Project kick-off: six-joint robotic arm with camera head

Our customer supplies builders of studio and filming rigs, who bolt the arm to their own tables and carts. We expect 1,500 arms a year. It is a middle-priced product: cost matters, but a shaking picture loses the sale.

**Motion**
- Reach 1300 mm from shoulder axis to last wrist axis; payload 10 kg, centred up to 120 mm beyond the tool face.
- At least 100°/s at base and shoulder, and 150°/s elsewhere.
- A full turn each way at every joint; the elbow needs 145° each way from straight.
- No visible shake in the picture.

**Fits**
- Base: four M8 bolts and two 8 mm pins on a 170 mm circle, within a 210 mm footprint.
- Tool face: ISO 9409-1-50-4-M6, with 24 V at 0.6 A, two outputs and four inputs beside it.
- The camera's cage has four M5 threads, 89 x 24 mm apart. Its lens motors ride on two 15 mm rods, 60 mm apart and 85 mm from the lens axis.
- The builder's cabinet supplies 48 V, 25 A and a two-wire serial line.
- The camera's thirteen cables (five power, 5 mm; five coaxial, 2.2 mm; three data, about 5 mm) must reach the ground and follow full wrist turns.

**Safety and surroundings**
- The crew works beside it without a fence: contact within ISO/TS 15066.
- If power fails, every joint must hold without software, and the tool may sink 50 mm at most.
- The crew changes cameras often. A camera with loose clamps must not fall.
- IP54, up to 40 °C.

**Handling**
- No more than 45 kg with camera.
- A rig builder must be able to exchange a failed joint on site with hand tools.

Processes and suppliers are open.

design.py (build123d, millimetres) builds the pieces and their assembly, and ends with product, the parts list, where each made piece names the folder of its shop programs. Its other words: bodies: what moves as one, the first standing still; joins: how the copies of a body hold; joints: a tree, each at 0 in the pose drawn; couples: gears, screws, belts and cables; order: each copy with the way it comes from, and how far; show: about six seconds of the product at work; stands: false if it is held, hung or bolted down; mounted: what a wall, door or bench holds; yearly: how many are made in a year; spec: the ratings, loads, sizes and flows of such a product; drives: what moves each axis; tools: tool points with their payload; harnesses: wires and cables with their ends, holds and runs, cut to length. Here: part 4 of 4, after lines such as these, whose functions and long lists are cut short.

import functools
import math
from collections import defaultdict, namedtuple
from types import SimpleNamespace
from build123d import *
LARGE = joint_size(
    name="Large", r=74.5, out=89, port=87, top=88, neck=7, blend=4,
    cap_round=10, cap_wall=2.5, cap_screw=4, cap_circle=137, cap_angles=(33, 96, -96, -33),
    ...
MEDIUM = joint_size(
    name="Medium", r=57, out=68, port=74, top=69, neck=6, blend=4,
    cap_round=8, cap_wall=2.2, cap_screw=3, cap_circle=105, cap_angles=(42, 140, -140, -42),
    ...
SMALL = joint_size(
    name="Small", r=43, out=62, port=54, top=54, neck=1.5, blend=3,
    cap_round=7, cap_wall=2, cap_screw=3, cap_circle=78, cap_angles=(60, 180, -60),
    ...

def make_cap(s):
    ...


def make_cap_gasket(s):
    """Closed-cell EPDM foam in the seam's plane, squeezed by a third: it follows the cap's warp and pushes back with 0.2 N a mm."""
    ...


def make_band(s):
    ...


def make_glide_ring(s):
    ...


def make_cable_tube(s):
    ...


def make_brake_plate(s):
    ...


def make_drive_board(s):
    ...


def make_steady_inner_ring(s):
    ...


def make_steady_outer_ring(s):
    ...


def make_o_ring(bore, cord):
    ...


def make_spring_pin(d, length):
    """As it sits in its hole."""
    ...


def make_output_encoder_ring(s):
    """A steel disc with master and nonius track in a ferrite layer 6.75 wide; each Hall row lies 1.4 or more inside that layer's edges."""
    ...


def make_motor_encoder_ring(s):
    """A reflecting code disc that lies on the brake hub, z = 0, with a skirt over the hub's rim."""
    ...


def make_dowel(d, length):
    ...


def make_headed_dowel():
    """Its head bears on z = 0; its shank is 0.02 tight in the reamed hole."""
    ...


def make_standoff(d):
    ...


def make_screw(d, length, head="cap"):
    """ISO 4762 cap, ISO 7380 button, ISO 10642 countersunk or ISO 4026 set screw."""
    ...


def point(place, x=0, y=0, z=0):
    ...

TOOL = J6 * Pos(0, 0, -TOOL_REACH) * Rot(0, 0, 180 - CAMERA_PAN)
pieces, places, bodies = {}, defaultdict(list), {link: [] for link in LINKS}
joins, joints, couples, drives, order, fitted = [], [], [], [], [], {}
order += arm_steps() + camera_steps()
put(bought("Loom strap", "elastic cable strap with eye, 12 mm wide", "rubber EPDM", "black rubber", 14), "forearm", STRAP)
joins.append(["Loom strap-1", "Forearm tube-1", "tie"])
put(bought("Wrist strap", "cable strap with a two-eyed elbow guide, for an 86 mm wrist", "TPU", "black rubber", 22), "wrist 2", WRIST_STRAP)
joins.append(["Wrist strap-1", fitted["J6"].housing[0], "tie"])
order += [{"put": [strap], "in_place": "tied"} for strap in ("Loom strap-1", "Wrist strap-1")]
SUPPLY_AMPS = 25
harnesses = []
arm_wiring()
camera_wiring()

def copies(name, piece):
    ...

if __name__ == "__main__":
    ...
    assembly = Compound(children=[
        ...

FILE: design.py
        *copies("Small gear O-ring", make_o_ring(*SMALL.o_ring)),  # Small gear O-ring
        *copies("Small cable tube", make_cable_tube(SMALL)),  # Small cable tube
        *copies("Small steady outer ring", make_steady_outer_ring(SMALL)),  # Small steady outer ring
        *copies("Small steady inner ring", make_steady_inner_ring(SMALL)),  # Small steady inner ring
        *copies("Small glide ring", make_glide_ring(SMALL)),  # Small glide ring
        *copies("Small motor encoder ring", make_motor_encoder_ring(SMALL)),  # Small motor encoder ring
        *copies("Small output encoder ring", make_output_encoder_ring(SMALL)),  # Small output encoder ring
        *copies("Small brake plate", make_brake_plate(SMALL)),  # Small brake plate
        *copies("Small drive board", make_drive_board(SMALL)),  # Small drive board
        *copies("Small band", make_band(SMALL)),  # Small band
        *copies("Small cap gasket", make_cap_gasket(SMALL)),  # Small cap gasket
        *copies("Small cap", make_cap(SMALL)),  # Small cap
        *copies("Standoff M3x8", make_standoff(3)),  # Standoff M3x8
        *copies("Standoff M2.5x8", make_standoff(2.5)),  # Standoff M2.5x8
        *copies("Button screw M2.5x8", make_screw(2.5, 8, "button")),  # Button screw M2.5x8
        *copies("Button screw M3x8", make_screw(3, 8, "button")),  # Button screw M3x8
        *copies("Button screw M4x10", make_screw(4, 10, "button")),  # Button screw M4x10
        *copies("Cap screw M2.5x10", make_screw(2.5, 10)),  # Cap screw M2.5x10
        *copies("Cap screw M2.5x8", make_screw(2.5, 8)),  # Cap screw M2.5x8
        *copies("Cap screw M3x12", make_screw(3, 12)),  # Cap screw M3x12
        *copies("Cap screw M3x16", make_screw(3, 16)),  # Cap screw M3x16
        *copies("Cap screw M3x20", make_screw(3, 20)),  # Cap screw M3x20
        *copies("Cap screw M3x45", make_screw(3, 45)),  # Cap screw M3x45
        *copies("Cap screw M3x8", make_screw(3, 8)),  # Cap screw M3x8
        *copies("Cap screw M4x12", make_screw(4, 12)),  # Cap screw M4x12
        *copies("Cap screw M4x16", make_screw(4, 16)),  # Cap screw M4x16
        *copies("Cap screw M4x20", make_screw(4, 20)),  # Cap screw M4x20
        *copies("Cap screw M4x25", make_screw(4, 25)),  # Cap screw M4x25
        *copies("Cap screw M4x50", make_screw(4, 50)),  # Cap screw M4x50
        *copies("Cap screw M5x10", make_screw(5, 10)),  # Cap screw M5x10
        *copies("Cap screw M5x16", make_screw(5, 16)),  # Cap screw M5x16
        *copies("Cap screw M5x25", make_screw(5, 25)),  # Cap screw M5x25
        *copies("Cap screw M5x45", make_screw(5, 45)),  # Cap screw M5x45
        *copies("Cap screw M5x60", make_screw(5, 60)),  # Cap screw M5x60
        *copies("Cap screw M6x16", make_screw(6, 16)),  # Cap screw M6x16
        *copies("Cap screw M6x20", make_screw(6, 20)),  # Cap screw M6x20
        *copies("Cap screw M8x20", make_screw(8, 20)),  # Cap screw M8x20
        *copies("Cap screw M8x25", make_screw(8, 25)),  # Cap screw M8x25
        *copies("Countersunk screw M3x10", make_screw(3, 10, "countersunk")),  # Countersunk screw M3x10
        *copies("Tube dowel", make_headed_dowel()),  # Tube dowel
        *copies("Spring pin 3x8", make_spring_pin(*MEDIUM.cup_pin)),  # Spring pin 3x8
        *copies("Spring pin 4x10", make_spring_pin(*LARGE.cup_pin)),  # Spring pin 4x10
        *copies("Spring pin 5x14", make_spring_pin(*MEDIUM.flange_pin)),  # Spring pin 5x14
        *copies("Spring pin 6x16", make_spring_pin(*LARGE.flange_pin)),  # Spring pin 6x16
        *copies("Dowel 2.5x24", make_dowel(2.5, 24)),  # Dowel 2.5x24
        *copies("Dowel 3x24", make_dowel(3, 24)),  # Dowel 3x24
        *copies("Dowel 3x28", make_dowel(3, 28)),  # Dowel 3x28
        *copies("Dowel 4x35", make_dowel(4, 35)),  # Dowel 4x35
        *copies("Dowel 4x40", make_dowel(4, 40)),  # Dowel 4x40
        *copies("Dowel 5x45", make_dowel(5, 45)),  # Dowel 5x45
        *copies("Dowel 6x12", make_dowel(6, 12)),  # Dowel 6x12
        *copies("Set screw M4x8", make_screw(4, 8, "set")),  # Set screw M4x8
        *copies("Set screw M6x8", make_screw(6, 8, "set")),  # Set screw M6x8
    ])

product = {
    "name": "Six-axis camera arm",
    "yearly": 1500,
    "pieces": pieces,
    "bodies": bodies,
    "joins": joins,
    "joints": joints,
    "couples": couples,
    "drives": drives,
    "tools": [{"on": "Tool flange-1", "at": point(TOOL), "payload_kg": 10}],
    "harnesses": harnesses,
    "order": order,
    "show": [
        {"move": {"J1": -20, "J2": -52, "J3": 52, "J4": -30, "J5": 29, "J6": 102}, "seconds": 2},
        {"move": {"J1": 35, "J2": -15, "J3": 20, "J4": -10, "J5": -17, "J6": 137}, "seconds": 1.5},
        {"move": {"J1": 10, "J2": 35, "J3": -50, "J4": 10, "J5": 23, "J6": -53}, "seconds": 2},
        {"move": {"J1": 0, "J2": 0, "J3": 0, "J4": 0, "J5": 0, "J6": 0}, "seconds": 1.5},
    ],
    "stands": False,
    "mounted": ["Foot-1"],
    "spec": {"grams": 35900, "volts": 48, "watts": 48 * SUPPLY_AMPS, "ip": 54, "mates": [["Tool flange-1", "PCD 50"], ["Foot-1", "PCD 170"]]},
}
